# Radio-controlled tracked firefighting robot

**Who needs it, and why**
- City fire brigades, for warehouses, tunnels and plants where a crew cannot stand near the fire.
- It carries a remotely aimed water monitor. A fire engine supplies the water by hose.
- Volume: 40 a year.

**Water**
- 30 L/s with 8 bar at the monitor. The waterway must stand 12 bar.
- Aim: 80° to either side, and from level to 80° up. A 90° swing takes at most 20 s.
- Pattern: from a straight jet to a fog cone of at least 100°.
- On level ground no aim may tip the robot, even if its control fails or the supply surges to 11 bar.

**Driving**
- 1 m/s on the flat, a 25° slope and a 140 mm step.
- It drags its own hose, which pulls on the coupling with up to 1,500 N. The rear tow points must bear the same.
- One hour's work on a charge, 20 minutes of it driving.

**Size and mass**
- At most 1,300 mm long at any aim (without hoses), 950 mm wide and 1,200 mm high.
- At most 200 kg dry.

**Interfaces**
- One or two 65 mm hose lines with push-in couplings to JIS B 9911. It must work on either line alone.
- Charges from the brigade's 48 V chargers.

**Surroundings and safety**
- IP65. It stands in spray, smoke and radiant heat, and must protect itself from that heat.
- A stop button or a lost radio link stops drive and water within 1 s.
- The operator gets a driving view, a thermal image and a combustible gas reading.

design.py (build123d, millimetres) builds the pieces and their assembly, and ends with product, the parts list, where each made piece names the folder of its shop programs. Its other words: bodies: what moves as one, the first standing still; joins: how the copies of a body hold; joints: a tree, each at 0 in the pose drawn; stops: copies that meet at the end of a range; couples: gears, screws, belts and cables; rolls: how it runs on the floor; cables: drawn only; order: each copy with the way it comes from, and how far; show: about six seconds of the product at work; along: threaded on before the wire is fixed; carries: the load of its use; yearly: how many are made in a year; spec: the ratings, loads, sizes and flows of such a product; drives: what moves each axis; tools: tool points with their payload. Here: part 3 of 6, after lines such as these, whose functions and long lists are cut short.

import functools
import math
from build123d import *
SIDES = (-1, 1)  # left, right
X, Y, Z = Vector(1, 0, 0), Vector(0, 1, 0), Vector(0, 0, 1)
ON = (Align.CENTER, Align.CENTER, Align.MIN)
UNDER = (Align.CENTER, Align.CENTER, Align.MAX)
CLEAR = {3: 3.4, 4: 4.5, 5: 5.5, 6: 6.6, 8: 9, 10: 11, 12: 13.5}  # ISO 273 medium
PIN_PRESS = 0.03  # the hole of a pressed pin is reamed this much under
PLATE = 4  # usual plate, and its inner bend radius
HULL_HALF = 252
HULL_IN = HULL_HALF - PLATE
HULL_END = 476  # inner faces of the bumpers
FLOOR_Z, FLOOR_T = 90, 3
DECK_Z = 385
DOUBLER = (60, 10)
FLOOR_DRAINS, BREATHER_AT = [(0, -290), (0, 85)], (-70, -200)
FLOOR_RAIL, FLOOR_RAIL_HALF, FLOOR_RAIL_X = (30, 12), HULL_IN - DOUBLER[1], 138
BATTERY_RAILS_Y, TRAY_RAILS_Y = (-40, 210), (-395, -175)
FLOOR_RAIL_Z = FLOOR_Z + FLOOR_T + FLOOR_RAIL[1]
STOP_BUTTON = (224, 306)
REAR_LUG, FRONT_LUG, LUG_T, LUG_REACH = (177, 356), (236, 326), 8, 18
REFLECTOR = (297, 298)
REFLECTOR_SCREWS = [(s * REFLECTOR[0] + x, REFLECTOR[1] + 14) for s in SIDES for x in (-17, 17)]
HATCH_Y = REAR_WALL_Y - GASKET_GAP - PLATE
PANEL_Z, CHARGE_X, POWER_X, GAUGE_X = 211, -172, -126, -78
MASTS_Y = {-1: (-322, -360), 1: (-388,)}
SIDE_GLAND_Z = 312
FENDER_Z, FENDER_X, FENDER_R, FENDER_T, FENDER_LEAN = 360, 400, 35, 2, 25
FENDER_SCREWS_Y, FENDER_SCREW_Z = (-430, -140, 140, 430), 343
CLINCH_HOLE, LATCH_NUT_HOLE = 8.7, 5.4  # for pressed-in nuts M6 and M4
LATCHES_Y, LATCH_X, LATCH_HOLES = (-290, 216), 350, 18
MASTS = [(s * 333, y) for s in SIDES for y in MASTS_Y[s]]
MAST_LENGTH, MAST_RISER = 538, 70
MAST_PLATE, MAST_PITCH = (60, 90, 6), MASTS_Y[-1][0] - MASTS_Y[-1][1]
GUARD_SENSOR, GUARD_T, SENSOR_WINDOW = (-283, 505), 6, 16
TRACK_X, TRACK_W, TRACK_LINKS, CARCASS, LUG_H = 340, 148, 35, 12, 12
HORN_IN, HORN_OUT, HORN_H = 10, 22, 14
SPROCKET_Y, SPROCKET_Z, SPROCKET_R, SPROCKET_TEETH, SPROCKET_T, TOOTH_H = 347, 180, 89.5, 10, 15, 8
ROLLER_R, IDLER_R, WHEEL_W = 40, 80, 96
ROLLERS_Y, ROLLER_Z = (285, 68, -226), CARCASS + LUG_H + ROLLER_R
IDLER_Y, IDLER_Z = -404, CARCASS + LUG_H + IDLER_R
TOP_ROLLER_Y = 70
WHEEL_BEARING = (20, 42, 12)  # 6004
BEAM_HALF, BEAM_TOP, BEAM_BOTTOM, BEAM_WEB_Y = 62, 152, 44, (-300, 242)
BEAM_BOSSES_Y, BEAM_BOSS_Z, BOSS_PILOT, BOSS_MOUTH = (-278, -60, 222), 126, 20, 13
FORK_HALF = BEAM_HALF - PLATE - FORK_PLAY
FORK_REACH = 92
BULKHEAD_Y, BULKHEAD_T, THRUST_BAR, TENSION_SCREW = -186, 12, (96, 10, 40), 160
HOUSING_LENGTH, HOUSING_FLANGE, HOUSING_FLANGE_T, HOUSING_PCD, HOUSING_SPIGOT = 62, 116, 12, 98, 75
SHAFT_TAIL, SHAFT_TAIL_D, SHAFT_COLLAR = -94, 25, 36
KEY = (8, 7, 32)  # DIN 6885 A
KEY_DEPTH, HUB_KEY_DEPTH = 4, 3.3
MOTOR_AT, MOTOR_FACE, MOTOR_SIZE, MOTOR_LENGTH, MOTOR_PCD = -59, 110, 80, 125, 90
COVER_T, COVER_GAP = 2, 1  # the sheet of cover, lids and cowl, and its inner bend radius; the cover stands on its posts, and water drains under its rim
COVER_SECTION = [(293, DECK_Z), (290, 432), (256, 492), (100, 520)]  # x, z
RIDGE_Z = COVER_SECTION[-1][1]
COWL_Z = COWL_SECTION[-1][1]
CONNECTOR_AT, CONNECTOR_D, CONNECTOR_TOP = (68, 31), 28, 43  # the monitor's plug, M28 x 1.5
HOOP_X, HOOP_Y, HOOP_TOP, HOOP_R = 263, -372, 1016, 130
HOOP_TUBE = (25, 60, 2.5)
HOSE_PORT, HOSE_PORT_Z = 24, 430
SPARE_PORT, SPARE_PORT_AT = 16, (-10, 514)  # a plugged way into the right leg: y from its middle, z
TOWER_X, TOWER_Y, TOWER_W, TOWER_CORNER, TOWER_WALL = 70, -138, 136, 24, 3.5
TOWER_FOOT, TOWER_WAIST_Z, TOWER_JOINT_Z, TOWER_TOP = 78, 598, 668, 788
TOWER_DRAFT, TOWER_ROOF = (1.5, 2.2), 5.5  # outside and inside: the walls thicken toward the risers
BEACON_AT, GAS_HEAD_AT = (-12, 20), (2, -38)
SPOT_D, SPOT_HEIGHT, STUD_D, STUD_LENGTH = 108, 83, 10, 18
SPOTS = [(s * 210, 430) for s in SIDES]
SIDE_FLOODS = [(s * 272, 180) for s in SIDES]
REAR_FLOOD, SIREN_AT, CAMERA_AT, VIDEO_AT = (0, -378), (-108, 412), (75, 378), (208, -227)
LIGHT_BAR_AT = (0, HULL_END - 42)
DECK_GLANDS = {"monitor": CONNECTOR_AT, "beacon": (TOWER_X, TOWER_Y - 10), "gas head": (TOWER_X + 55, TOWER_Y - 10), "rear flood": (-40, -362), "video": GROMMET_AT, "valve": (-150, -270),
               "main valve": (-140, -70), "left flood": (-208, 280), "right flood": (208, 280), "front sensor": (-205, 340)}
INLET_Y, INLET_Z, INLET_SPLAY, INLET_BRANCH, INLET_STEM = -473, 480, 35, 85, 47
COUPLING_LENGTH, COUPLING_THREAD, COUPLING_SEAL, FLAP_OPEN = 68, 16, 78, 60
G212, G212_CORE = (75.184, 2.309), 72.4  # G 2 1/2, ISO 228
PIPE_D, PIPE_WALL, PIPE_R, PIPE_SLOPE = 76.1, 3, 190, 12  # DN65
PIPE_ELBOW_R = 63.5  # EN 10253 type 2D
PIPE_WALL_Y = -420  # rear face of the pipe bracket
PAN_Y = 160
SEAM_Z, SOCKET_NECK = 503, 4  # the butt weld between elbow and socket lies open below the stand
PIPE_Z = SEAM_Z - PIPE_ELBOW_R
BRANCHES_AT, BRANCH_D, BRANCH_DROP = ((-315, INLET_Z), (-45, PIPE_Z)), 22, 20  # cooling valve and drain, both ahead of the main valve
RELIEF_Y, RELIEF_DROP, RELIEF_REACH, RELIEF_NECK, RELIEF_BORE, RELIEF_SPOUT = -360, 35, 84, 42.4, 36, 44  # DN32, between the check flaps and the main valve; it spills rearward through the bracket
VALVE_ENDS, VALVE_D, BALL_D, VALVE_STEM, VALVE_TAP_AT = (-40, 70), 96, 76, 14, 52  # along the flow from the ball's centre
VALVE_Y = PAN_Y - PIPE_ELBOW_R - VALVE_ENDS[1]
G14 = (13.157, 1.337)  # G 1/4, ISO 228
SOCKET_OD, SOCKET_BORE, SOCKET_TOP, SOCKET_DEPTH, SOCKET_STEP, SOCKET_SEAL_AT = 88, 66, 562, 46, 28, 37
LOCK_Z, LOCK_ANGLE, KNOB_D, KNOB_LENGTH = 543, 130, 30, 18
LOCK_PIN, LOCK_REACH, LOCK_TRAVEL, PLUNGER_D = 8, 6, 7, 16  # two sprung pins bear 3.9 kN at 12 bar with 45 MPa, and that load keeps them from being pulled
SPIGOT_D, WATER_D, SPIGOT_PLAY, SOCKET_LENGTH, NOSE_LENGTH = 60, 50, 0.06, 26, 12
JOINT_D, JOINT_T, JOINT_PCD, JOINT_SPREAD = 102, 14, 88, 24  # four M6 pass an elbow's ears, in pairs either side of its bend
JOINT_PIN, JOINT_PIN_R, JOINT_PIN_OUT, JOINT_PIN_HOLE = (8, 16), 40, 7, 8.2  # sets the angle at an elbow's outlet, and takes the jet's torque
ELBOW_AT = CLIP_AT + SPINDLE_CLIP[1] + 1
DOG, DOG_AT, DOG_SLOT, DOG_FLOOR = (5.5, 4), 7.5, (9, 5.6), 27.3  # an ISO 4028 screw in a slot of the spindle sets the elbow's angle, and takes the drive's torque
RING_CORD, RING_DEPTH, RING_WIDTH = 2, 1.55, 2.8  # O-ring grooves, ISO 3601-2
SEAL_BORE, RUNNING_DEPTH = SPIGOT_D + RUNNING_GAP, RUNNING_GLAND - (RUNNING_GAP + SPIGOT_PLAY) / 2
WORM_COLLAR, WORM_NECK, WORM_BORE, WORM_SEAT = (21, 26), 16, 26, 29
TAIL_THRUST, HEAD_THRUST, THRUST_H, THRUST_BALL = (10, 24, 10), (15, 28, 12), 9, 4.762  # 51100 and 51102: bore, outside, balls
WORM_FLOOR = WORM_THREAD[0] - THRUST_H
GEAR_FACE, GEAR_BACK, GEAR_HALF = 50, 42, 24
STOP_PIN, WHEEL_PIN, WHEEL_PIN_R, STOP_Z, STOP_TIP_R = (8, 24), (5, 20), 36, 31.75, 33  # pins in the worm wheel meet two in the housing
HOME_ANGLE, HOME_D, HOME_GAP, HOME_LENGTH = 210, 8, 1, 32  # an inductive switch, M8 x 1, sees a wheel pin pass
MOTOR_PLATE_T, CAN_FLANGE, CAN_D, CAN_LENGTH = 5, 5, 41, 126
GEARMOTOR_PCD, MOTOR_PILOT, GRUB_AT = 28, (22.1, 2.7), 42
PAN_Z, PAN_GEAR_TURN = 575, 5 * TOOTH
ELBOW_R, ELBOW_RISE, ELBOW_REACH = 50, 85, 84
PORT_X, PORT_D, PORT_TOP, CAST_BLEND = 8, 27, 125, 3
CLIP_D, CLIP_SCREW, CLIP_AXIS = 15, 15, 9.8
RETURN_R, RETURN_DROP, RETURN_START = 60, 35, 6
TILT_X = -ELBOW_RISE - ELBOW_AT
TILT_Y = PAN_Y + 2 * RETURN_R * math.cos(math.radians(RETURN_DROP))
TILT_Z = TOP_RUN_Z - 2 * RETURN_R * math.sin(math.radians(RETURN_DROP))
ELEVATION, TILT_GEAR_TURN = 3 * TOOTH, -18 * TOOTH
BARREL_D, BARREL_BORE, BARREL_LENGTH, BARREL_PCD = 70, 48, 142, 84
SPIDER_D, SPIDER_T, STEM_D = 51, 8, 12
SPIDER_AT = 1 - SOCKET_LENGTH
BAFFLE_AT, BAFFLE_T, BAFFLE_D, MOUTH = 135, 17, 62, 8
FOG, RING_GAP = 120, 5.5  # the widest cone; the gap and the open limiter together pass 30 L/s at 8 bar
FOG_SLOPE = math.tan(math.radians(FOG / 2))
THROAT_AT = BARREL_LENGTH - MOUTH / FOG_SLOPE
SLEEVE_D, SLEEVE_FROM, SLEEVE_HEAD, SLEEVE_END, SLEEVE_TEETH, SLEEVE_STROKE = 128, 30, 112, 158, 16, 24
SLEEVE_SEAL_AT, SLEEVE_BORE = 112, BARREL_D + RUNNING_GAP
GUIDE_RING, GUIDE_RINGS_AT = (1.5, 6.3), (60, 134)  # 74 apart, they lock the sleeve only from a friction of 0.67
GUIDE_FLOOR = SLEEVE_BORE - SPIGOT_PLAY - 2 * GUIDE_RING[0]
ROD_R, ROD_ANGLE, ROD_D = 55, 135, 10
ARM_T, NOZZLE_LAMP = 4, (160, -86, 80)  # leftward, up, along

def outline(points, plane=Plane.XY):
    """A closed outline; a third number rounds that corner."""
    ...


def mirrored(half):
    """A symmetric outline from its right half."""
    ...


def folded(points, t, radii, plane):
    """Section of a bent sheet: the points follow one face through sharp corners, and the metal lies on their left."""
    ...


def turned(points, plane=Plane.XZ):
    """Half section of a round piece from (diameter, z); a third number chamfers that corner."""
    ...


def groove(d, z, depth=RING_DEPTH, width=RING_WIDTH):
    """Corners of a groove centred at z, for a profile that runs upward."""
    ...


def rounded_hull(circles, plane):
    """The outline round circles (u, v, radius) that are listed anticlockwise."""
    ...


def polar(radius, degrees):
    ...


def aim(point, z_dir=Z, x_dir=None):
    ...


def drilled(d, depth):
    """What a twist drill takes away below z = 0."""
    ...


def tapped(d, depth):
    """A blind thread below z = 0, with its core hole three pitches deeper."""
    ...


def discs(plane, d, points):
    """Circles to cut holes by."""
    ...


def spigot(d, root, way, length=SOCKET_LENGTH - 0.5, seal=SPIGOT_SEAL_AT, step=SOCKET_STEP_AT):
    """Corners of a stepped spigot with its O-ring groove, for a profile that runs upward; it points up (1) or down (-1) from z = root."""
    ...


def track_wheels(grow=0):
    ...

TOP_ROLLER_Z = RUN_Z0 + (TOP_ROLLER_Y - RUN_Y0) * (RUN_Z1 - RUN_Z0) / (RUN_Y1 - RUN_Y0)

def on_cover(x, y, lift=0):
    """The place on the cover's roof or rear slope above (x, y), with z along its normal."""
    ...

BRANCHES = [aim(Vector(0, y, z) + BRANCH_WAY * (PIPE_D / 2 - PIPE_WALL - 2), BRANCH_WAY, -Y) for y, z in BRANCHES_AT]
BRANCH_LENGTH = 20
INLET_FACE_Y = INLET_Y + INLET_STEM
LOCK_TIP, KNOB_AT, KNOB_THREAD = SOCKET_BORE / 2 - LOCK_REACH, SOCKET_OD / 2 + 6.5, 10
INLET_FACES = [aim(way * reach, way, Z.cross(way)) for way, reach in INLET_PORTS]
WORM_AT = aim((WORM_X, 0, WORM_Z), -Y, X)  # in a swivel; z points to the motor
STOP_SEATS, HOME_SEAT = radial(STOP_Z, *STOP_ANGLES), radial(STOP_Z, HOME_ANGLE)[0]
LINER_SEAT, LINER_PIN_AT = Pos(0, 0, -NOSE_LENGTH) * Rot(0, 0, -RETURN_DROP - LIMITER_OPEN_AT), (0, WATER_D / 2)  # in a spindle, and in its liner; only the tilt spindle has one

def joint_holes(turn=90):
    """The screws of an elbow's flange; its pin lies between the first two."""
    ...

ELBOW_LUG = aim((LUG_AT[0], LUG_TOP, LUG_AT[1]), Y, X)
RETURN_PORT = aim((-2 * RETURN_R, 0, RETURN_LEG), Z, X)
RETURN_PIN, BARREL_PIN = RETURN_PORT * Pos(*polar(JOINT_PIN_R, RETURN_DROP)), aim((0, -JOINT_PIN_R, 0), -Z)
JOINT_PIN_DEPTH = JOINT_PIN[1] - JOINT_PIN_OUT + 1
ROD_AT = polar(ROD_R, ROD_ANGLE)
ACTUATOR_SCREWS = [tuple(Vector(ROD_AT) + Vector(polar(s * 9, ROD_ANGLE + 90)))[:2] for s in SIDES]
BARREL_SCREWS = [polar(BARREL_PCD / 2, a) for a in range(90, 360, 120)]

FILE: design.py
def make_nozzle_barrel():
    d, run = SPIGOT_D - SPIGOT_PLAY, BARREL_D - SPIGOT_PLAY
    rear, front = (groove(run, z, (run - GUIDE_FLOOR) / 2, GUIDE_RING[1] + 0.2) for z in GUIDE_RINGS_AT)
    with BuildPart() as barrel:
        revolve(turned([(SPIDER_D, SPIDER_AT, 0.5), *spigot(d, 0, -1, -SPIDER_AT), (d, 0), (JOINT_D, 0, 0.5), (JOINT_D, JOINT_T, 0.5), (run, JOINT_T),
                        *rear, *groove(run, SLEEVE_SEAL_AT, RUNNING_DEPTH), *front, (run, BARREL_LENGTH, 1), (BARREL_BORE + 2 * MOUTH, BARREL_LENGTH), (BARREL_BORE, THROAT_AT), (BARREL_BORE, SPIDER_AT + SPIDER_T),
                        (SPIDER_D, SPIDER_AT + SPIDER_T)]), Axis.Z)
        for thread_d, points in ((4, BARREL_SCREWS), (6, joint_holes())):
            extrude(discs(Plane.XY, thread_d, points), JOINT_T, mode=Mode.SUBTRACT)
        with Locations(BARREL_PIN):
            add(drilled(JOINT_PIN[0] - PIN_PRESS, JOINT_PIN_DEPTH), mode=Mode.SUBTRACT)
    return barrel.part


def spider_blank():
    outside = SPIDER_D + 0.08  # pressed in
    with BuildPart() as blank:
        revolve(turned([(CLEAR[8], 0), (outside, 0, 0.3), (outside, SPIDER_T, 0.5), (CLEAR[8], SPIDER_T)]), Axis.Z)
    return blank.part


def spider_windows():
    with BuildSketch() as windows:
        Circle(BARREL_BORE / 2 - 1)
        Circle(7.5, mode=Mode.SUBTRACT)
        with PolarLocations(SPIDER_D / 4, 3):
            Rectangle(SPIDER_D / 2, 4, mode=Mode.SUBTRACT)
        fillet(windows.vertices(), 3.2)
    return windows.sketch


def make_spider():
    with BuildPart() as spider:
        add(spider_blank())
        extrude(spider_windows(), SPIDER_T, mode=Mode.SUBTRACT)
    return spider.part


def make_baffle_stem():
    foot = SPIDER_AT + SPIDER_T
    with BuildPart() as stem:
        revolve(turned([(0, foot), (STEM_D, foot, 0.3), (STEM_D, BAFFLE_AT, 0.3), (0, BAFFLE_AT)]), Axis.Z)
        with Locations(aim((0, 0, BAFFLE_AT)), aim((0, 0, foot), -Z)):
            add(tapped(8, 16), mode=Mode.SUBTRACT)
    return stem.part


def make_baffle():
    over_throat = THROAT_AT + RING_GAP / math.sin(math.radians(FOG / 2)) - BAFFLE_AT
    foot, rim = BARREL_BORE - 2 * over_throat * FOG_SLOPE, over_throat + (BAFFLE_D - BARREL_BORE) / 2 / FOG_SLOPE
    with BuildPart() as baffle:
        revolve(turned([(CLEAR[8], 0), (foot, 0), (BAFFLE_D, rim), (BAFFLE_D, BAFFLE_T, 1), (CLEAR[8], BAFFLE_T)]), Axis.Z)
    return baffle.part


SLEEVE_RIM, SLEEVE_SLOT = SLEEVE_END - 10, 8


def sleeve_blank():
    """Its flare runs out to the rim, so that no water in the widest fog turns forward of the cone."""
    with BuildPart() as blank:
        flare = SLEEVE_BORE + 2 * (SLEEVE_END - BARREL_LENGTH - 0.5) * FOG_SLOPE
        revolve(turned([(SLEEVE_BORE, SLEEVE_FROM, 1), (80, SLEEVE_FROM, 1), (80, SLEEVE_HEAD), (SLEEVE_D, SLEEVE_HEAD, 3), (SLEEVE_D, SLEEVE_END, 0.5), (flare, SLEEVE_END),
                        (SLEEVE_BORE, BARREL_LENGTH + 0.5)]), Axis.Z)
    return blank.part


def make_pattern_sleeve():
    with BuildPart() as sleeve:
        add(sleeve_blank())
        with Locations((0, 0, SLEEVE_RIM)):
            with PolarLocations(SLEEVE_D / 2 - 10, SLEEVE_TEETH):
                Box(24, SLEEVE_SLOT, SLEEVE_END - SLEEVE_RIM, align=ON, mode=Mode.SUBTRACT)
        with Locations((*ROD_AT, SLEEVE_END)):
            CounterBoreHole(CLEAR[5] / 2, 5, SLEEVE_END - SLEEVE_HEAD - 10, SLEEVE_END - SLEEVE_HEAD)
    return sleeve.part


def make_nozzle_arm():
    """Carries the pattern actuator and the lamp; x is across the jet, y up."""
    x, y, z = NOZZLE_LAMP
    z0 = JOINT_T
    with BuildPart() as arm:
        extrude(folded([(y, z + 20), (y, z0), (80, z0)], ARM_T, ARM_T + 1, Plane.YZ), 200, both=True)
        plan = [(x + 24, y - 1), (x - 24, y - 1), (x - 24, y + 16), (20, -50, 30), (-50, -50, 30), (-66, 40, 15), (-40, 66, 15), (45, 50, 30), (62, -18, 20), (x + 24, y + 45, 15)]
        extrude(outline(plan), z + 20, mode=Mode.INTERSECT)
        for d, points in ((BARREL_D + 0.3, [(0, 0)]), (CLEAR[4], BARREL_SCREWS + ACTUATOR_SCREWS)):
            extrude(discs(Plane.XY.offset(z0), d, points), ARM_T, mode=Mode.SUBTRACT)
        extrude(discs(Plane.XZ.offset(-y), STUD_D + 0.5, [(x, z)]), -ARM_T, mode=Mode.SUBTRACT)
    return arm.part


# ---------------------------------------------------------------- inside the hull
BATTERY = (240, 380, 175)
BATTERY_Y = sum(BATTERY_RAILS_Y) / 2
BUFFER_H, PAD_T, PAD_GAP = 20, 2.5, 2
STRAP_W = 27  # lies with play between the battery's ribs
TRAY = (440, 300)
TRAY_Y, TRAY_Z = sum(TRAY_RAILS_Y) / 2 - 5, FLOOR_RAIL_Z + BUFFER_H + PLATE
TRAY_SCREWS = [(s * FLOOR_RAIL_X, y) for s in SIDES for y in TRAY_RAILS_Y]
TRAY_UNITS = {"Track driver": ((100, 150, 45), [(-160, -285), (160, -285)]), "Contactor": ((50, 70, 65), [(15, -183)]), "Fuse holder": ((36, 80, 32), [(75, -183)]),
              "Converter": ((70, 66, 28), [(-95, -400)]), "Radio": ((70, 66, 28), [(95, -400)]), "Inclinometer": ((40, 60, 22), [(-50, -183)]), "Deck socket": ((110, 54, 55), [(0, -386)])}
DECK_PLUG, DECK_PLUG_NOSE, DECK_PLUG_Z = (100, 34, 45), (94, 26, 8), 40  # it is pushed on through the rear hatch
UNIT_FLANGE = 3
BOARD, BOARD_T, BOARD_HOLE, BOARD_Y, BOARD_LIFT = (190, 120), 1.6, 3.2, -297, 12
BOARD_PLUGS = {  # x, y on the board
    **{name: (x, 52) for name, x in (("left spot", -79), ("left flood", -70), ("front sensor", -59), ("siren", -48), ("valve", -39), ("battery", -28), ("contactor", -17), ("light bar", 12), ("camera", 23),
                                     ("beacon", 34), ("gas head", 45), ("nozzle lamp", 56), ("right flood", 65), ("right spot", 74))},
    **{name: (87, y) for name, y in (("pattern", 33), ("tilt", 12), ("pan", -9), ("right driver", -30))},
    **{name: (x, -52) for name, x in (("supply", -55), ("inclinometer", -39), ("stop", -25), ("rear flood", 20), ("radio", 45), ("video", 70))},
    **{name: (-87, y) for name, y in (("left driver", -30), ("main valve", -10), ("pressure", 8), ("home", 26))},
}
BOARD_HOLES = [(x, y) for x in (-90, 0, 90) for y in (-55, 55)]


def unit_holes(size):
    return [(x * (size[0] / 2 - 6), y * (size[1] / 2 - 6)) for x in SIDES for y in SIDES]


UNIT_SCREWS = [(x + u, y + v) for size, spots in TRAY_UNITS.values() for x, y in spots for u, v in unit_holes(size)]


def make_battery_strap():
    half, height, t = BATTERY[0] / 2 + 3, BATTERY[2] + PAD_GAP, FENDER_T
    with BuildPart() as strap:
        extrude(folded(mirrored([(FLOOR_RAIL_X + 13, t), (half + t, t), (half + t, height + t)]), t, t, Plane.XZ), STRAP_W / 2, both=True)
        extrude(discs(Plane.XY, CLEAR[6], [(s * FLOOR_RAIL_X, 0) for s in SIDES]), t, mode=Mode.SUBTRACT)
    return strap.part


def make_strap_pad():
    with BuildPart() as pad:
        Box(BATTERY[0] - 10, STRAP_W - 2, PAD_T, align=ON)
    return pad.part


def make_tray():
    with BuildPart() as tray:
        with BuildSketch():
            with Locations((0, TRAY_Y)):
                RectangleRounded(*TRAY, 12)
            for d, points in ((CLEAR[6], TRAY_SCREWS), (4, UNIT_SCREWS), (3, [(x, BOARD_Y + y) for x, y in BOARD_HOLES])):
                with Locations(*points):
                    Circle(d / 2, mode=Mode.SUBTRACT)
        extrude(amount=-PLATE)
    return tray.part


def make_controller_board():
    with BuildPart() as board:
        with BuildSketch():
            Rectangle(*BOARD)
            with Locations(*BOARD_HOLES):
                Circle(BOARD_HOLE / 2, mode=Mode.SUBTRACT)
        extrude(amount=BOARD_T)
    return board.part


# ---------------------------------------------------------------- standard parts
HEADS = {"ISO4762": {4: (7, 4, 3), 5: (8.5, 5, 4), 6: (10, 6, 5), 8: (13, 8, 6), 12: (18, 12, 10)}, "ISO7380": {4: (7.6, 2.2, 2.5), 5: (9.5, 2.75, 3), 6: (10.5, 3.3, 4), 8: (14, 4.4, 5)},
         "ISO4017": {10: (16, 6.4, 0), 12: (18, 7.5, 0)}, "ISO7045": {3: (5.6, 2.4, 2)}}


def hexagon(across, z=0):
    with BuildSketch(Plane.XY.offset(z)) as sketch:
        RegularPolygon(across / 2, 6, major_radius=False)
    return sketch.sketch


@functools.cache
def screw(name):
    family, size = name.split()
    d, length = (float(v) for v in size.lstrip("M").split("x"))
    with BuildPart() as bolt:
        revolve(turned([(0, 0), (d, 0), (d, -length, 0.1 * d), (0, -length)]), Axis.Z)
        if family == "ISO10642":
            revolve(turned([(0, 0), (2.24 * d, 0), (d, -0.62 * d), (0, -0.62 * d)]), Axis.Z)
        elif family == "ISO4017":
            extrude(hexagon(HEADS[family][d][0]), HEADS[family][d][1])
        elif family in HEADS:
            across, high, key = HEADS[family][d]
            top = [(across, high, 0.08 * across)] if family == "ISO4762" else [(across, 0.3 * high), (0.8 * across, 0.75 * high), (0.55 * across, high)]
            revolve(turned([(0, 0), (across, 0), *top, (0, high)]), Axis.Z)
            extrude(hexagon(key, high), -0.55 * high, mode=Mode.SUBTRACT)
    return bolt.part


@functools.cache
def ring(bore, outside, width):
    with BuildPart() as plain:
        revolve(turned([(bore, 0), (outside, 0), (outside, width), (bore, width)]), Axis.Z)
    return plain.part


@functools.cache
def nut(d, across, height):
    with BuildPart() as hexagon_nut:
        extrude(hexagon(across), height)
        Hole(d / 2)
    return hexagon_nut.part


def bearing_ring(size, outer):
    bore, outside, width = size
    race = 27.3 if size == WHEEL_BEARING else (bore + outside) / 2
    return ring(race + 0.3, outside, width) if outer else ring(bore, race - 0.3, width)


def thrust_washer(size, turning):
    """A grooved washer of a thrust ball bearing, with its back on z = 0."""
    bore, outside, _ = size
    with BuildPart() as washer:
        Cylinder(outside / 2 - 0.1 * turning, (THRUST_H - 0.55 * THRUST_BALL) / 2, align=ON)
        Cylinder((bore if turning else bore + 1) / 2, THRUST_H, mode=Mode.SUBTRACT)
        fillet(washer.edges().filter_by(GeomType.CIRCLE).group_by(Axis.Z)[0], 0.3)
        with Locations((0, 0, THRUST_H / 2 + 0.02 * THRUST_BALL - 0.02)):
            Torus((bore + outside) / 4, 0.52 * THRUST_BALL, mode=Mode.SUBTRACT)
    return washer.part


def thrust_balls(size):
    bore, outside, count = size
    pitch = (bore + outside) / 4
    with BuildPart() as balls:
        Cylinder(pitch + 0.58 * THRUST_BALL, 0.35 * THRUST_BALL)
        Cylinder(pitch - 0.58 * THRUST_BALL, THRUST_H, mode=Mode.SUBTRACT)
        with PolarLocations(pitch, count):
            Sphere(THRUST_BALL / 2)
    return balls.part


def make_guide_ring():
    with BuildPart() as strip:
        add(ring(GUIDE_FLOOR, GUIDE_FLOOR + 2 * GUIDE_RING[0], GUIDE_RING[1]))
        with Locations(Pos(GUIDE_FLOOR / 2, 0, GUIDE_RING[1] / 2) * Rot(45, 0, 0)):
            Box(8, 2, 20, mode=Mode.SUBTRACT)
    return strip.part


def dowel(d, length):
    return round_part([(0, 0), (d, 0, 0.5), (d, length, 0.3), (0, length)])


def make_cable_clip():
    """A P-clip; its screw is the z axis, and the leads run along y."""
    with BuildPart() as clip:
        with BuildSketch(Plane.XZ):
            with Locations((CLIP_SCREW, CLIP_AXIS)):
                Circle(CLIP_AXIS)
            with Locations((-6, 0)):
                Rectangle(CLIP_SCREW + 6, 2, align=Align.MIN)
            with Locations((CLIP_SCREW, CLIP_AXIS)):
                Circle(CLIP_D / 2, mode=Mode.SUBTRACT)
        extrude(amount=6, both=True)
        Hole(2.65, 2)
    return clip.part


@functools.cache
def circlip(groove_d, t, wide):
    """DIN 471, sprung into its groove."""
    with BuildPart() as clip:
        with BuildSketch():
            with Locations((0, 0.2 * wide)):
                Circle(groove_d / 2 + 0.8 * wide)
            with Locations((0, -groove_d / 2)):
                Rectangle(11, 6)
            Circle(groove_d / 2, mode=Mode.SUBTRACT)
            Rectangle(3.6, groove_d, align=(Align.CENTER, Align.MAX), mode=Mode.SUBTRACT)
        extrude(amount=t)
    return clip.part


@functools.cache
def o_ring(bore):
    with BuildPart() as cord:
        Torus((bore + RING_CORD) / 2, RING_CORD / 2)
    return cord.part


def make_key():
    with BuildPart() as key:
        with BuildSketch():
            SlotOverall(KEY[2], KEY[0])
        extrude(amount=KEY[1])
    return key.part


GRUB_LENGTH = 12


def make_dog_screw():
    (d, length), tip = DOG, -GRUB_LENGTH
    with BuildPart() as grub:
        revolve(turned([(0, 0), (8, 0, 0.5), (8, tip + length, 0.8), (d, tip + length), (d, tip, 0.3), (0, tip)]), Axis.Z)
        extrude(hexagon(4), -4, mode=Mode.SUBTRACT)
    return grub.part


def round_part(points):
    with BuildPart() as part:
        revolve(turned(points), Axis.Z)
    return part.part


def make_latch_nut():
    return round_part([(4, -0.9), (LATCH_NUT_HOLE, -0.9), (LATCH_NUT_HOLE, 0), (7.9, 0), (7.9, 2), (4, 2)])


@functools.cache
def gland(d, bore, length):
    with BuildPart() as body:
        revolve(turned([(0, -length), (d, -length), (d, 0), (d + 2, 0), (d + 2, 20, 3), (0, 20)]), Axis.Z)
        extrude(hexagon(d + 4), 5)
        Hole(bore / 2)
    return body.part


# ---------------------------------------------------------------- bought units
def track_stations(phase):
    """Places along the track's inner face, one a link, from the sprocket's front; z points outward."""
    cord = rounded_hull(track_wheels(CARCASS / 2), Plane.YZ).faces()[0].outer_wire()
    start = cord.param_at_point((0, SPROCKET_Y + SPROCKET_R + CARCASS / 2, SPROCKET_Z))
    places = []
    for link in range(TRACK_LINKS):
        u = (start + (link + phase) / TRACK_LINKS) % 1
        point, outward = cord @ u, (cord % u).cross(X)
        outward *= math.copysign(1, outward.dot(point - Vector(0, 0, IDLER_Z)))
        places.append(aim(point - outward * CARCASS / 2, outward, X))
    return places


def make_track():
    half = TRACK_W / 2
    with BuildPart() as lug:
        with BuildSketch(Plane.XY.offset(CARCASS / 2)):
            with BuildLine():
                for side in (-10, 10):
                    crown = ThreePointArc((-36, side), (0, side + 13), (36, side))
                    for end in (0, 1):
                        TangentArc(crown @ end, ((2 * end - 1) * half, side - 14), tangent=(crown % end) * (2 * end - 1))
                for s in SIDES:
                    Line((s * half, -24), (s * half, -4))
            make_face()
        extrude(amount=CARCASS + LUG_H)
    with BuildPart() as horn:
        for s in SIDES:
            extrude(outline(mirrored([(14, 3), (6, -HORN_H)]), Plane.YZ.offset(s * (HORN_IN + HORN_OUT) / 2)), (HORN_OUT - HORN_IN) / 2, both=True)
    with BuildPart() as track:
        with Locations(*track_stations(0)):
            add(lug.part)
        extrude(rounded_hull(track_wheels(CARCASS + LUG_H), Plane.YZ), TRACK_W, both=True, mode=Mode.INTERSECT)
        extrude(rounded_hull(track_wheels(CARCASS), Plane.YZ), half, both=True)
        extrude(rounded_hull(track_wheels(), Plane.YZ), half, both=True, mode=Mode.SUBTRACT)
        with Locations(*track_stations(0)):
            Box(SPROCKET_T + 3, 28, 2 * TOOTH_H + 1, mode=Mode.SUBTRACT)  # pockets for the sprocket's teeth
        with Locations(*track_stations(0.5)):
            add(horn.part)
    return track.part


MOTOR_SEAT = aim((-MOTOR_FACE, 0, MOTOR_AT), -X, Y)  # in a drive; z points to the motor's tail
MOTOR_SCREWS = [polar(MOTOR_PCD / 2, a) for a in range(45, 360, 90)]
REDUCER_SCREWS = [polar(HOUSING_PCD / 2, a) for a in range(0, 360, 60)]


def make_reducer_housing():
    with BuildPart() as case:
        revolve(turned([(0, -PLATE), (HOUSING_FLANGE, -PLATE), (HOUSING_FLANGE, -20), (0, -20)]), Axis.Z)
        with BuildSketch(Plane.XY.offset(-20)):
            RectangleRounded(100, 100, 22)
        extrude(amount=-82)
        with Locations(MOTOR_SEAT):
            Cylinder(36, MOTOR_FACE - 40, align=UNDER)
            Box(MOTOR_SIZE, MOTOR_SIZE, 12, align=UNDER)
            with Locations(*MOTOR_SCREWS):
                Cylinder(3, 12, align=UNDER, mode=Mode.SUBTRACT)
        revolve(turned([(0, 0), (HOUSING_SPIGOT, 0), (HOUSING_SPIGOT, -14), (40.1, -14), (40.1, -30), (88, -30), (88, -88), (40.1, -88), (40.1, -99), (0, -99)]), Axis.Z, mode=Mode.SUBTRACT)
        add(round_part([(0, 0), (30.1, 0), (30.1, -19.9), (61, -19.9), (61, -50.1), (30.1, -50.1), (30.1, -62), (40, -62), (40, -80), (0, -80)]).moved(MOTOR_SEAT), mode=Mode.SUBTRACT)
        extrude(discs(Plane.XY, 8, REDUCER_SCREWS), -20, mode=Mode.SUBTRACT)
    return case.part


def make_reducer_output():
    with BuildPart() as output:
        revolve(turned([(SHAFT_TAIL_D, -14, 0.5), (40, -14), (40, -30.1), (50, -30.1), (50, -36), (40, -36), (40, -78), (84, -78, 3), (84, -87.9), (40, -87.9), (40, -98), (SHAFT_TAIL_D, -98)]), Axis.Z)
        Box(SHAFT_TAIL_D / 2 + HUB_KEY_DEPTH, KEY[0], 100, align=(Align.MIN, Align.CENTER, Align.MAX), mode=Mode.SUBTRACT)
    return output.part


def make_reducer_input():
    """Coupling, planet carrier and bevel pinion; the teeth are not drawn."""
    with BuildPart() as carrier:
        revolve(turned([(16, -2), (30, -2), (30, -20), (60, -20), (60, -50), (30, -50), (30, -66), (36, -66), (24, -89), (0, -89), (0, -32), (16, -32)]), Axis.Z)
        Box(10.3, 5, 32, align=(Align.MIN, Align.CENTER, Align.MAX), mode=Mode.SUBTRACT)
    return carrier.part


def make_motor_stator():
    with BuildPart() as stator:
        Box(MOTOR_SIZE, MOTOR_SIZE, 8, align=ON)
        with BuildSketch():
            RegularPolygon(MOTOR_SIZE / 2 - 1, 8, major_radius=False, rotation=22.5)
        extrude(amount=MOTOR_LENGTH)
        revolve(turned([(0, 0), (16.1, 0), (16.1, 12), (50, 12), (50, MOTOR_LENGTH - 10), (16.1, MOTOR_LENGTH - 10), (16.1, MOTOR_LENGTH), (0, MOTOR_LENGTH)]), Axis.Z, mode=Mode.SUBTRACT)
        extrude(discs(Plane.XY, CLEAR[6], MOTOR_SCREWS), 8, mode=Mode.SUBTRACT)
        with Locations((0, MOTOR_SIZE / 2, MOTOR_LENGTH - 30)):
            Box(26, 16, 30)  # power socket
    return stator.part


def make_motor_rotor():
    tail = MOTOR_LENGTH
    with BuildPart() as rotor:
        revolve(turned([(0, -30), (16, -30, 0.5), (16, 12.1), (48, 12.1), (48, tail - 10.1), (16, tail - 10.1), (16, tail + 3), (60, tail + 3), (60, tail + 9), (16, tail + 9), (16, tail + 52),
                        (0, tail + 52)]), Axis.Z)
        with Locations((5, 0, -16)):
            Box(10, 5, 22)  # its key, DIN 6885 5 x 5
    return rotor.part


def make_motor_brake():
    return round_part([(62, 0), (76, 0), (76, 38, 2), (17, 38), (17, 9.2), (62, 9.2)])


def make_motor_encoder():
    return round_part([(17, 0), (56, 0), (56, 25, 4), (0, 25), (0, 16), (17, 16)])


GEARMOTOR_SCREWS = [polar(GEARMOTOR_PCD / 2, a) for a in range(45, 360, 90)]
GEARMOTOR_LENGTH = 110.5


def make_gearmotor():
    with BuildPart() as case:
        revolve(turned([(8.2, 2.5), (22, 2.5), (22, 0), (36, 0, 0.4), (36, -39.5), (35.8, -39.5), (35.8, -96.5, 1), (32, -96.5), (32, -GEARMOTOR_LENGTH), (0, -GEARMOTOR_LENGTH), (0, -7), (8.2, -7)]), Axis.Z)
        extrude(discs(Plane.XY, 3, GEARMOTOR_SCREWS), -7, mode=Mode.SUBTRACT)
    return case.part


def make_gearmotor_shaft():
    with BuildPart() as shaft:
        revolve(turned([(0, -7), (7.98, -7), (7.98, 20, 0.4), (0, 20)]), Axis.Z)
        with Locations((7, 0, 12.5)):
            Box(8, 8, 15, mode=Mode.SUBTRACT)
    return shaft.part


ACTUATOR_FOOT = JOINT_T + ARM_T
ROD_REACH = SLEEVE_HEAD - ACTUATOR_FOOT


def make_actuator_body():
    with BuildPart() as body:
        revolve(turned([(0, 0), (28, 0), (28, ROD_REACH - 10, 2), (ROD_D + 0.1, ROD_REACH - 10), (ROD_D + 0.1, 30), (0, 30)]), Axis.Z)
        add(round_part([(0, 0), (32, 0, 2), (32, 95, 3), (0, 95)]).moved(aim((-8, 6, 48), -X)))
        extrude(discs(Plane.XY, 4, [polar(s * 9, ROD_ANGLE + 90) for s in SIDES]), 9, mode=Mode.SUBTRACT)
    return body.part


def make_actuator_rod():
    return round_part([(0, 30), (ROD_D, 30), (ROD_D, ROD_REACH, 0.5), (5, ROD_REACH), (5, ROD_REACH - 12), (0, ROD_REACH - 12)])


FLAP_HINGE = (0, 29, 28)


def make_check_flap():
    """Shut; its hinge is the x axis."""
    with BuildPart() as flap:
        with Locations((0, -FLAP_HINGE[1], 0.5)):
            Cylinder(26, 3)
        with Locations((0, -3, 0.5)):
            Box(8, 6, 3)
        Cylinder(1.9, 20, rotation=(0, 90, 0))
    return flap.part


def make_coupling():  # 65 mm push-in hose coupling, JIS B 9911
    d, end, seal = G212[0], COUPLING_LENGTH, COUPLING_SEAL + 2 * RING_WIDTH
    with BuildPart() as body:
        revolve(turned([(60, -COUPLING_THREAD), (d, -COUPLING_THREAD, 1), (d, 0), (COUPLING_SEAL, 0), (COUPLING_SEAL, RING_DEPTH), (seal, RING_DEPTH), (seal, 0),
                        (90, 0, 1), (90, 22), (96, 26), (96, end - 14), (100, end - 14, 1), (100, end, 4), (76, end, 2),
                        (76, 36), (48, 36), (48, 30), (74, 30), (74, 6), (60, 0)]), Axis.Z)
        with Locations(*[(s * 7.2, FLAP_HINGE[1] + 3, FLAP_HINGE[2]) for s in SIDES]):
            Box(6, 12, 8)
        with Locations(FLAP_HINGE):
            Cylinder(2, 20.4, rotation=(0, 90, 0), mode=Mode.SUBTRACT)
        with Locations(Pos(FLAP_HINGE) * Rot(FLAP_OPEN, 0, 0) * Pos(0, -15, -1)):
            Box(6, 5, 17, align=UNDER)  # the flap opens against this
    return body.part


def make_hose():
    with BuildPart() as hose:
        with BuildLine(Plane.YZ):
            JernArc((0, 0), (0, 1), 700, 22)
        with BuildSketch():
            Circle(36)
            Circle(32.5, mode=Mode.SUBTRACT)
        sweep()
    return hose.part

def stud(top=0):
    """Hollow M10 stud below z = 0; the lead leaves through it."""
    return round_part([(6.5, -STUD_LENGTH), (STUD_D, -STUD_LENGTH), (STUD_D, top), (6.5, top)])


def stalk(d, height):
    with BuildPart() as foot:
        revolve(turned([(0, 0), (d + 8, 0), (d + 8, 5, 2), (d, 5), (d, height), (0, height)]), Axis.Z)
        add(stud())
    return foot.part


def make_spot_lamp():
    with BuildPart() as lamp:
        with BuildSketch(Plane.XY.offset(SPOT_HEIGHT)):
            with BuildLine():
                bowl = ThreePointArc((27, -18), (45, 10), (SPOT_D / 2 - 2, 52))
                Polyline(bowl @ 1, (0, 52), (0, -42), (20, -42), (26, -36), bowl @ 0)
            make_face()
        revolve(axis=Axis((0, 0, SPOT_HEIGHT), Y))
        add(stalk(20, SPOT_HEIGHT - 25))
    return lamp.part


def make_spot_lens():
    with BuildPart() as lens:
        with BuildSketch(Plane.XY.offset(SPOT_HEIGHT)):
            with BuildLine():
                dome = ThreePointArc((SPOT_D / 2, 63), (28, 74), (0, 78))
                Polyline(dome @ 1, (0, 52), (SPOT_D / 2, 52), dome @ 0)
            make_face()
        revolve(axis=Axis((0, 0, SPOT_HEIGHT), Y))
    return lens.part


FLOOD, FLOOD_Z = (116, 62, 58), 58


def make_flood_lamp():
    with BuildPart() as lamp:
        with Locations((0, 0, FLOOD_Z)):
            Box(*FLOOD)
        fillet(lamp.edges().filter_by(Axis.Y), 7)
        with Locations((0, -FLOOD[1] / 2, FLOOD_Z)):
            with GridLocations(12, 1, 8, 1):
                Box(6, 20, FLOOD[2], mode=Mode.SUBTRACT)  # cooling fins
        add(stalk(22, FLOOD_Z - FLOOD[2] / 2))
    return lamp.part


def make_flood_lens():
    with BuildPart() as lens:
        with BuildSketch(Plane.XZ.offset(-FLOOD[1] / 2)):
            with Locations((0, FLOOD_Z)):
                RectangleRounded(FLOOD[0] - 20, FLOOD[2] - 18, 4)
        extrude(amount=-2)
    return lens.part


def make_siren():
    with BuildPart() as siren:
        with BuildSketch(Plane.XY.offset(80)):
            with BuildLine():
                back = ThreePointArc((0, -34), (36, -22), (55, 8))
                Polyline(back @ 1, (55, 20), (49, 20), (30, 0), (20, 0), (14, 16), (0, 16), back @ 0)
            make_face()
        revolve(axis=Axis((0, 0, 80), Y))
        add(stalk(16, 40))
    return siren.part


def make_front_camera():
    with BuildPart() as camera:
        with Locations((0, 0, 48)):
            Box(52, 50, 40)
        fillet(camera.edges(), 5)
        add(round_part([(0, 2), (22, 2), (22, 12), (28, 12), (28, 0), (0, 0)]).moved(aim((0, 25, 48), Y)))
        add(stalk(14, 30))
    return camera.part


def make_light_bar():
    with BuildPart() as bar:
        Box(180, 22, 18, align=ON)
        fillet(bar.edges().filter_by(lambda e: e.center().Z > 1), 6)
        add(stud())
    return bar.part


ROOF_FALL = math.degrees(math.atan((RIDGE_Z - COVER_SECTION[2][1]) / (COVER_SECTION[2][0] - COVER_SECTION[3][0])))
VIDEO_BOX, VIDEO_CENTRE = (176, 120, 50), Rot(-ROOF_FALL, 0, 0) * Pos(0, 32, 48)
VIDEO_SOCKET = VIDEO_CENTRE * aim((VIDEO_BOX[0] / 2, 10, 0), X)
LEAD_SOCKET, LEAD_PLUG, SENSOR_LENGTH = (12, 10), 40, 56  # M12 x 1, IEC 61076-2-101


def make_lead_plug():
    d, depth = LEAD_SOCKET
    return round_part([(d, 2), (15, 2, 0.5), (15, 14), (13, 14), (13, 30), (8, LEAD_PLUG), (0, LEAD_PLUG), (0, depth), (d, depth)])


def make_video_unit():
    with BuildPart() as unit:
        with Locations(VIDEO_CENTRE):
            Box(*VIDEO_BOX)
        fillet(unit.edges(), 6)
        with Locations(VIDEO_SOCKET):
            Cylinder(LEAD_SOCKET[0] / 2, LEAD_SOCKET[1], align=ON)
        add(stalk(26, 28))
    return unit.part


def sensor_head(points):
    with BuildPart() as head:
        revolve(turned([(0, 0), *points, (0, points[-1][1])]), Axis.Z)
        add(stud())
    return head.part


def make_beacon():
    return sensor_head([(40, 0), (40, 10), (44, 10), (44, 18), (38, 27), (24, 34), (10, 37)])


def make_gas_head():
    return sensor_head([(44, 0), (44, 12, 2), (32, 12), (32, 20), (40, 20), (40, 38, 6)])


def make_front_sensor():
    """Its threaded nose, below z = 0, ends in the lens window."""
    (d, length), back = LEAD_SOCKET, SENSOR_LENGTH
    return round_part([(0, -12), (SENSOR_WINDOW, -12), (SENSOR_WINDOW, -14), (22, -14, 0.5), (22, 0), (30, 0), *(corner for z in range(10, 50, 9) for corner in groove(50, z, 5, 4)), (50, back, 4),
                       (d, back), (d, back + length), (0, back + length)])


def make_mast():
    return sensor_head([(26, 0), (26, 22, 2), (20, 22), (20, 102), (17, 102), (17, MAST_LENGTH - 22), (21, MAST_LENGTH - 22), (21, MAST_LENGTH, 2)])


def make_toggle_latch():
    with BuildPart() as latch:
        Box(34, 18, 2, align=ON)
        with Locations(*[(0, s * 7.5, 0) for s in SIDES]):
            Box(34, 3, 12, align=ON)
        with Locations((0, 0, 9), (16, 0, 9)):
            Box(3, 18, 3, align=ON)
        with BuildSketch(Plane.XY.offset(6.5)):  # the bail
            with Locations((-20, 0)):
                RectangleRounded(40, 24, 4)
                Rectangle(34, 18, mode=Mode.SUBTRACT)
        extrude(amount=3)
        extrude(discs(Plane.XY, CLEAR[4], [(s * LATCH_HOLES / 2, 0) for s in SIDES]), 2, mode=Mode.SUBTRACT)
    return latch.part


def make_shackle():
    """The pin lies along z, and the bow hangs toward -y."""
    with BuildPart() as bow:
        with BuildLine(Plane.YZ):
            arc = ThreePointArc((-8, -11), (-48, 0), (-8, 11))
        with BuildSketch(Plane(origin=(0, -8, -11), z_dir=Plane.YZ.from_local_coords(arc.edge().tangent_at(0)))):
            Circle(4)
        sweep()
        Cylinder(9, 30)
        Box(20, 36, LUG_T + 1, mode=Mode.SUBTRACT)
        Hole(4, 16)
    return bow.part


def make_shackle_pin():
    return round_part([(0, -15), (8, -15, 0.8), (8, 15), (13, 15), (13, 21, 2), (0, 21)])


def make_hose_strap():
    """Sewn round the bow of its shackle, in whose place it is drawn, and folded up below it."""
    with BuildPart() as strap:
        with Locations((0, -47.5, 0)):
            Cylinder(6.7, 12)
        with Locations((0, -53, 0)):
            Box(28, 70, 25, align=(Align.CENTER, Align.MAX, Align.CENTER))
        with Locations((0, -47.5, 0)):
            Cylinder(4.7, 12, mode=Mode.SUBTRACT)
    return strap.part


def make_reflector():
    with BuildPart() as lens:
        Box(84, 32, 8, align=(Align.CENTER, Align.MIN, Align.MIN))
        extrude(discs(Plane.XY, 4, [(x - REFLECTOR[0], 24) for x, _ in REFLECTOR_SCREWS[2:]]), 8, mode=Mode.SUBTRACT)
    return lens.part


PANEL_DEPTH = 40


def panel_part(d, height):
    return round_part([(0, -PANEL_DEPTH), (20, -PANEL_DEPTH), (20, -14), (22, -14), (22, 0), (d, 0), (d, height, 2), (0, height)])


def make_charge_socket():
    with BuildPart() as socket:
        add(panel_part(30, 4))
        Box(42, 46, 10, align=ON)  # sprung flap
    return socket.part


def make_charge_gauge():
    with BuildPart() as gauge:
        add(panel_part(24, 4))
        Box(50, 26, 5, align=ON)
    return gauge.part


def make_battery():
    with BuildPart() as pack:
        Box(*BATTERY, align=ON)
        fillet(pack.edges().filter_by(Axis.Z), 10)
        with Locations(*[(0, y - BATTERY_Y + s * (FLOOR_RAIL[0] / 2 + 4), BATTERY[2]) for y in BATTERY_RAILS_Y for s in SIDES]):
            Box(BATTERY[0] - 40, 8, 4, align=ON)  # ribs that locate the straps
        with Locations(*[(x, -BATTERY[1] / 2, BATTERY[2] - 30) for x in (-75, -25, 25, 75)]):
            Box(26, 24, 22)  # keyed sockets: minus, charge, management bus, plus
    return pack.part


DECK_SOCKET_FACE = aim((0, 12 - TRAY_UNITS["Deck socket"][0][1] / 2, DECK_PLUG_Z), -Y, X)


@functools.cache
def tray_unit(name):
    size = width, length, height = TRAY_UNITS[name][0]
    with BuildPart() as unit:
        Box(width, length - 24, height, align=ON)
        fillet(unit.edges().filter_by(Axis.Z), 4)
        Box(width, length, UNIT_FLANGE, align=ON)
        extrude(discs(Plane.XY, CLEAR[4], unit_holes(size)), UNIT_FLANGE, mode=Mode.SUBTRACT)
        if name == "Track driver":
            with Locations((0, 0, height)):
                with GridLocations(10, 1, 9, 1):
                    Box(5, length - 70, 20, mode=Mode.SUBTRACT)  # fins, between the terminal rows
        if name == "Deck socket":
            with Locations(DECK_SOCKET_FACE):
                Box(DECK_PLUG_NOSE[0] + 0.2, DECK_PLUG_NOSE[1] + 0.2, DECK_PLUG_NOSE[2] + 0.5, align=UNDER, mode=Mode.SUBTRACT)
                Cylinder(2.5, DECK_PLUG_NOSE[2] + 14, align=UNDER, mode=Mode.SUBTRACT)
    return unit.part


def make_deck_plug():
    with BuildPart() as hood:
        Box(*DECK_PLUG, align=ON)
        fillet(hood.edges().filter_by(Axis.Z), 4)
        Box(*DECK_PLUG_NOSE, align=UNDER)
        Hole(CLEAR[5] / 2)
    return hood.part


def make_monitor_socket():
    d = CONNECTOR_D
    return round_part([(0, -22), (d - 6, -22), (d - 6, -12), (d, -12), (d, 0), (d + 8, 0), (d + 8, 3), (d, 3), (d, 13), (0, 13)])


def make_monitor_plug():
    d = CONNECTOR_D
    return round_part([(d, 4), (d + 6, 4, 1), (d + 6, 18, 1), (d - 2, 18), (d - 2, CONNECTOR_TOP, 3), (0, CONNECTOR_TOP), (0, 13), (d, 13)])


def make_lock_plunger():
    """z runs outward from the socket's axis; the spring behind the pin's collar is not drawn."""
    nose, seat, end = SOCKET_BORE / 2 + 0.5, SOCKET_OD / 2, KNOB_AT - 0.5
    with BuildPart() as body:
        revolve(turned([(0, nose), (PLUNGER_D, nose), (PLUNGER_D, seat), (0, seat)]), Axis.Z)
        extrude(hexagon(19, seat), end - seat)
        Cylinder(LOCK_PIN / 2, end, align=ON, mode=Mode.SUBTRACT)
        with Locations((0, 0, nose + 2)):
            Cylinder(6, LOCK_TRAVEL + 5, align=ON, mode=Mode.SUBTRACT)
    return body.part


def make_lock_pin():
    d, collar_at = LOCK_PIN - 0.05, SOCKET_BORE / 2 + 2.5
    return round_part([(0, LOCK_TIP), (d, LOCK_TIP, 0.6), (d, collar_at), (11.8, collar_at), (11.8, collar_at + 5), (d, collar_at + 5), (d, KNOB_AT), (6, KNOB_AT), (6, KNOB_AT + KNOB_THREAD - 2, 0.5),
                       (0, KNOB_AT + KNOB_THREAD - 2)])


def make_home_switch():
    return round_part([(0, 0), (HOME_D, 0), (HOME_D, HOME_LENGTH - 5), (6.5, HOME_LENGTH - 5), (6.5, HOME_LENGTH), (0, HOME_LENGTH)])


VALVE_PAD, VALVE_DRIVE = 58, (80, 90, 138)
VALVE_TAP = aim((0, VALVE_TAP_AT, 0), X.rotate(Axis.Y, 25)) * Pos(0, 0, VALVE_D / 2 + 4)  # drains the monitor
VALVE_HEAD = aim((0, 0, 0), -X, Y)  # z runs up the stem


def make_main_valve():
    """The water flows along y; the centre section, with its actuator, is out while the ends are welded and coated."""
    (inlet, outlet), bore = VALVE_ENDS, PIPE_D - 2 * PIPE_WALL
    with BuildPart() as body:
        revolve(turned([(bore, inlet), (PIPE_D, inlet), (PIPE_D, inlet + 8), (VALVE_D, inlet + 8, 3), (VALVE_D, -inlet - 8, 3), (PIPE_D, -inlet - 8), (PIPE_D, outlet), (bore, outlet),
                        (WATER_D, -inlet - 6), (WATER_D, inlet + 6)], Plane.XY), Axis.Y)
        with Locations(VALVE_HEAD):
            Cylinder(22, VALVE_PAD, align=ON)
        with BuildSketch(Plane(VALVE_HEAD).offset(VALVE_PAD)):
            RectangleRounded(*VALVE_DRIVE[:2], 12)
        extrude(amount=VALVE_DRIVE[2])
        with Locations(VALVE_TAP):
            Cylinder(BRANCH_D / 2, 20, align=UNDER)
            Cylinder(G14[0] / 2, 28, align=UNDER, mode=Mode.SUBTRACT)
        Cylinder(WATER_D / 2, 2 * outlet, rotation=(90, 0, 0), mode=Mode.SUBTRACT)
        Sphere(BALL_D / 2 + 0.05, rotation=(90, 0, 0), mode=Mode.SUBTRACT)
        with Locations(VALVE_HEAD):
            Cylinder(VALVE_STEM / 2 + 0.03, VALVE_PAD + 15.5, align=ON, mode=Mode.SUBTRACT)
    return body.part


def make_valve_ball():
    """Open; z runs up its stem."""
    with BuildPart() as ball:
        Sphere(BALL_D / 2)
        Cylinder(VALVE_STEM / 2, VALVE_PAD + 15, align=ON)
        Cylinder(WATER_D / 2, BALL_D, rotation=(0, 90, 0), mode=Mode.SUBTRACT)
    return ball.part


def make_relief_valve():
    """Shut; its seat, piston and spring are not drawn. Its cartridge is out while its neck is coped, welded and coated."""
    spout = PIPE_WALL_Y - RELIEF_Y - 2
    with BuildPart() as valve:
        revolve(turned([(RELIEF_SPOUT - 6, spout), (RELIEF_SPOUT, spout), (RELIEF_SPOUT, -30), (56, -30, 3), (56, 32, 2), (46, 32), (46, 122, 5), (20, 122), (20, 138, 2), (0, 138), (0, -22), (RELIEF_SPOUT - 6, -22)]), Axis.Z)
        extrude(hexagon(50, 32), 12)
        with Locations(aim((0, 0, 0), X)):
            Cylinder(RELIEF_NECK / 2, RELIEF_REACH, align=ON)
            Cylinder(RELIEF_BORE / 2, RELIEF_REACH, align=ON, mode=Mode.SUBTRACT)
        with Locations((RELIEF_REACH, 0, 0)):
            Cylinder(PIPE_D / 2, PIPE_D, mode=Mode.SUBTRACT)
    return valve.part


HOSE_D, HOSE_GRIP, BANJO_DROP, BANJO_REACH = 8, 14, 8, 30  # PA12 tube 8 x 6 in push-in fittings


def make_hose_elbow():
    """A banjo that hangs below z = 0; the hose leaves along -x."""
    with BuildPart() as elbow:
        revolve(turned([(0, 8), (STUD_D, 8), (STUD_D, 0), (16, 0), (16, -16), (14, -16), (14, -20, 0.5), (0, -20)]), Axis.Z)
        extrude(hexagon(5, -20), 3, mode=Mode.SUBTRACT)
        with Locations(aim((0, 0, -BANJO_DROP), -X)):
            Cylinder(7, BANJO_REACH, align=ON)
            Cylinder(2.5, BANJO_REACH, align=ON, mode=Mode.SUBTRACT)
            with Locations((0, 0, BANJO_REACH)):
                Cylinder(HOSE_D / 2, HOSE_GRIP, align=UNDER, mode=Mode.SUBTRACT)
        with Locations((0, 0, 8)):
            Cylinder(3, BANJO_DROP + 12, align=UNDER, mode=Mode.SUBTRACT)
    return elbow.part


def make_hoop_cap():
    wall = HOOP_TUBE[2]
    return round_part([(18, 3), (18, -wall - 3), (HOSE_PORT, -wall - 3), (HOSE_PORT + 2, -wall), (HOSE_PORT, -wall), (HOSE_PORT, 0), (46, 0), (46, 4), (38, 8), (0, 8), (0, 3)])


def make_hoop_plug():
    wall = HOOP_TUBE[2]
    return round_part([(11, 1), (11, -wall - 3), (SPARE_PORT, -wall - 3), (SPARE_PORT + 2, -wall), (SPARE_PORT, -wall), (SPARE_PORT, 0), (28, 0), (28, 4, 1.5), (16, 4), (14, 2), (0, 2), (0, 1)])


def make_cooling_valve():
    """Held shut by its coil; its plunger and seat, between the two bores, are not drawn."""
    with BuildPart() as valve:
        revolve(turned([(0, -10), (G14[0], -10), (G14[0], 0), (26, 0), (26, 40), (15, 40), (15, 56), (HOSE_D, 56), (HOSE_D, 56 - HOSE_GRIP), (0, 56 - HOSE_GRIP)]), Axis.Z)
        with Locations((0, 28, 20)):
            Box(28, 36, 30)  # coil
        with Locations((0, 0, 4), (0, 0, 36)):
            Cylinder(2.5, 28, mode=Mode.SUBTRACT)
    return valve.part


def pipe_fitting(d, points):
    return round_part([(0, -9), (d, -9), (d, 0), *points, (0, points[-1][1])])


def make_weld_elbow():
    with BuildPart() as elbow:
        with BuildSketch():
            Circle(PIPE_D / 2)
            Circle(PIPE_D / 2 - PIPE_WALL, mode=Mode.SUBTRACT)
        revolve(axis=Axis((0, -PIPE_ELBOW_R, 0), -X), revolution_arc=90)
    return elbow.part


# ---------------------------------------------------------------- places
def within(frames, *places):
    return [frame * place for frame in frames for place in places]


def spots(points, z=0, way=Z):
    return [aim((x, y, z), way, X) for x, y in points]


def wall(points, y, way):
    return [aim((x, y, z), way, X) for x, z in points]


def up(z):
    return Pos(0, 0, z)


def flipped(z):
    return aim((0, 0, z), -Z, X)


BUMPER_Y = HULL_END + PLATE
LUGS = [aim((s * x, end * BUMPER_Y, z), X, end * Y) for end, (x, z) in ((-1, REAR_LUG), (1, FRONT_LUG)) for s in SIDES]
SHACKLES = [aim((lug * Pos(LUG_REACH, 0, 0)).position, X, Y) for lug in LUGS]
STRAP_SHACKLE = SHACKLES.pop(1)  # the right rear one comes with the hose strap
STOPS = wall([(s * STOP_BUTTON[0], STOP_BUTTON[1]) for s in SIDES], -BUMPER_Y, -Y)
PANEL = wall([(x, PANEL_Z) for x in (CHARGE_X, POWER_X, GAUGE_X)], HATCH_Y, -Y)
DRIVES = [aim((s * HULL_HALF, SPROCKET_Y, SPROCKET_Z), s * X, Y) for s in SIDES]
REDUCERS = within(DRIVES, up(-DOUBLER[1]))
MOTORS = within(REDUCERS, MOTOR_SEAT)
WHEEL_NAMES = ["front roller", "middle roller", "rear roller", "top roller", "idler"]
WHEEL_CENTRES = [*((y, ROLLER_Z) for y in ROLLERS_Y), (TOP_ROLLER_Y, TOP_ROLLER_Z), (IDLER_Y, IDLER_Z)]
WHEELS = [aim((s * TRACK_X, y, z), X, Y) for s in SIDES for y, z in WHEEL_CENTRES]
AXLE_GRIPS = [BEAM_HALF, BEAM_HALF, BEAM_HALF, FORK_HALF, BEAM_HALF + 2] * 2
BEAM_SEATS = [aim((s * (HULL_IN - DOUBLER[1]), y, BEAM_BOSS_Z), -s * X) for s in SIDES for y in BEAM_BOSSES_Y]
WHEEL_BEARINGS = within(WHEELS, up(WHEEL_W / 2 - WHEEL_BEARING[2]), up(-WHEEL_W / 2))
TENSION_HEAD_Y = IDLER_Y + FORK_REACH + THRUST_BAR[1] + TENSION_SCREW
SKID_FACES = [(s * TRACK_X + way * BEAM_HALF, way) for s in SIDES for way in SIDES]
FENDER_SEATS = [aim((s * HULL_IN, y, FENDER_SCREW_Z), -s * X) for s in SIDES for y in FENDER_SCREWS_Y]
FENDER_LATCHES = [aim((s * LATCH_X, y, FENDER_Z), Z, s * X) for s in SIDES for y in LATCHES_Y]
LATCH_SEATS = within(FENDER_LATCHES, *[Pos(s * LATCH_HOLES / 2, 0, 0) for s in SIDES])
MAST_FEET = spots(MASTS, FENDER_Z)
MAST_SEATS = [*MAST_FEET[:2], MAST_FEET[2] * up(MAST_RISER)]
SIDE_GLANDS = [aim((s * HULL_HALF, y, SIDE_GLAND_Z), s * X) for s in SIDES for y in MASTS_Y[s]]
GLANDS = spots(DECK_GLANDS.values(), DECK_Z) + SIDE_GLANDS
BREATHER, DRAINS = Pos(*BREATHER_AT, DECK_Z), spots(FLOOR_DRAINS, FLOOR_Z, -Z)
GLAND_NUTS = within([*GLANDS, BREATHER], flipped(-PLATE)) + within(DRAINS, flipped(-FLOOR_T))
CONNECTOR = Pos(*CONNECTOR_AT, RIDGE_Z)
DECK_PLUG_SEAT = Pos(*TRAY_UNITS["Deck socket"][1][0], TRAY_Z) * DECK_SOCKET_FACE
TOWER = Pos(TOWER_X, TOWER_Y, TOWER_JOINT_Z)
HOOP_COLLARS = [on_cover(s * HOOP_X, HOOP_Y - HOOP_TUBE[1] / 2, COVER_T) for s in SIDES]
TOWER_HEADS = spots([(TOWER_X + x, TOWER_Y + y) for x, y in (BEACON_AT, GAS_HEAD_AT)], TOWER_TOP)
VIDEO = on_cover(*VIDEO_AT, COVER_T)
FLOODS = [*(aim((x, y, DECK_Z), Z, -s * Y) for s, (x, y) in zip(SIDES, SIDE_FLOODS)), aim((*REAR_FLOOD, COWL_Z), Z, -X)]
FRONT_SENSOR = aim((GUARD_SENSOR[0], BUMPER_Y, GUARD_SENSOR[1]), -Y)
LEAD_SOCKETS = [FRONT_SENSOR * up(SENSOR_LENGTH), VIDEO * VIDEO_SOCKET]
VALVE = Pos(0, VALVE_Y, PIPE_Z)
DRAIN_VALVES = [BRANCHES[1] * up(BRANCH_LENGTH), VALVE * VALVE_TAP]
INLET = Pos(0, INLET_Y, INLET_Z)
PIPE_SPIGOT = aim((0, INLET_FACE_Y, INLET_Z), -Y, X)
COUPLINGS = within([INLET], *INLET_FACES[1:])
FLAPS = [coupling * Pos(FLAP_HINGE) * Rot(angle, 0, 0) for coupling, angle in zip(COUPLINGS, (0, FLAP_OPEN))]  # the water holds the right one open
LOCKS = [Pos(0, PAN_Y, LOCK_Z) * aim((0, 0, 0), (*polar(1, LOCK_ANGLE + a), 0)) for a in (0, 180)]
BASE_SOCKET = Pos(0, PAN_Y, SEAM_Z) * Rot(0, 0, LOCK_ANGLE)
JET = Vector(0, *polar(1, ELEVATION))
TILT_ORIGIN = Vector(TILT_X, TILT_Y, TILT_Z)
SWIVELS = [Pos(0, PAN_Y, PAN_Z) * Rot(0, 0, PAN_GEAR_TURN), aim(TILT_ORIGIN, X, (0, *polar(1, TILT_GEAR_TURN)))]
SPINDLES = [aim((0, PAN_Y, PAN_Z), Z, -X), aim(TILT_ORIGIN, X, JET)]
WORMS = within(SWIVELS, WORM_AT)
TAIL_THRUSTS, HEAD_THRUSTS = within(WORMS, up(WORM_FLOOR)), within(WORMS, flipped(WORM_COLLAR[1] + THRUST_H))
STOP_PINS = within(within(SWIVELS, *STOP_SEATS), up(STOP_TIP_R))
HOMES = within(SWIVELS, HOME_SEAT * up(WHEEL_PIN_R + WHEEL_PIN[0] / 2 + HOME_GAP))
CANS = within(WORMS, up(GEAR_FACE + MOTOR_PLATE_T))
GEARMOTORS = within(CANS, flipped(0))
ELBOWS = within(SPINDLES, up(ELBOW_AT))
RETURN = aim(TILT_ORIGIN, X, (0, *polar(1, -RETURN_DROP)))
CLIPS = [elbow * ELBOW_LUG * Rot(0, 0, turn) for elbow, turn in zip(ELBOWS, (180, 0))]  # the tilt elbow's points forward, to pass the pan flange
NIPPLE = RETURN * RETURN_PORT
LINER = SPINDLES[1] * LINER_SEAT
AIR_VENT, PRESSURE_SENSOR = within(ELBOWS, Pos(PORT_X, 0, PORT_TOP))  # the sensor faces the flow, behind ball and limiter, and so reads what drives the jet
NOZZLE = aim(Vector(0, TILT_Y, TILT_Z) + JET * ELBOW_REACH, JET, -X)
ACTUATOR = NOZZLE * Pos(*ROD_AT, ACTUATOR_FOOT)
SPOT_SEATS = [*spots(SPOTS, DECK_Z), NOZZLE * aim(Vector(NOZZLE_LAMP) + Y * ARM_T, Y, -X)]
ON_DECK = spots([SIREN_AT, CAMERA_AT, LIGHT_BAR_AT], DECK_Z)
STUD_GRIPS = [([*SPOT_SEATS[:2], *FLOODS[:2], *ON_DECK], PLATE), (SPOT_SEATS[2:], ARM_T), ([FLOODS[2], VIDEO], COVER_T), (TOWER_HEADS, TOWER_ROOF), (MAST_FEET, FENDER_T + MAST_PLATE[2])]
STUD_NUTS = [seat * flipped(-grip) for seats, grip in STUD_GRIPS for seat in seats]
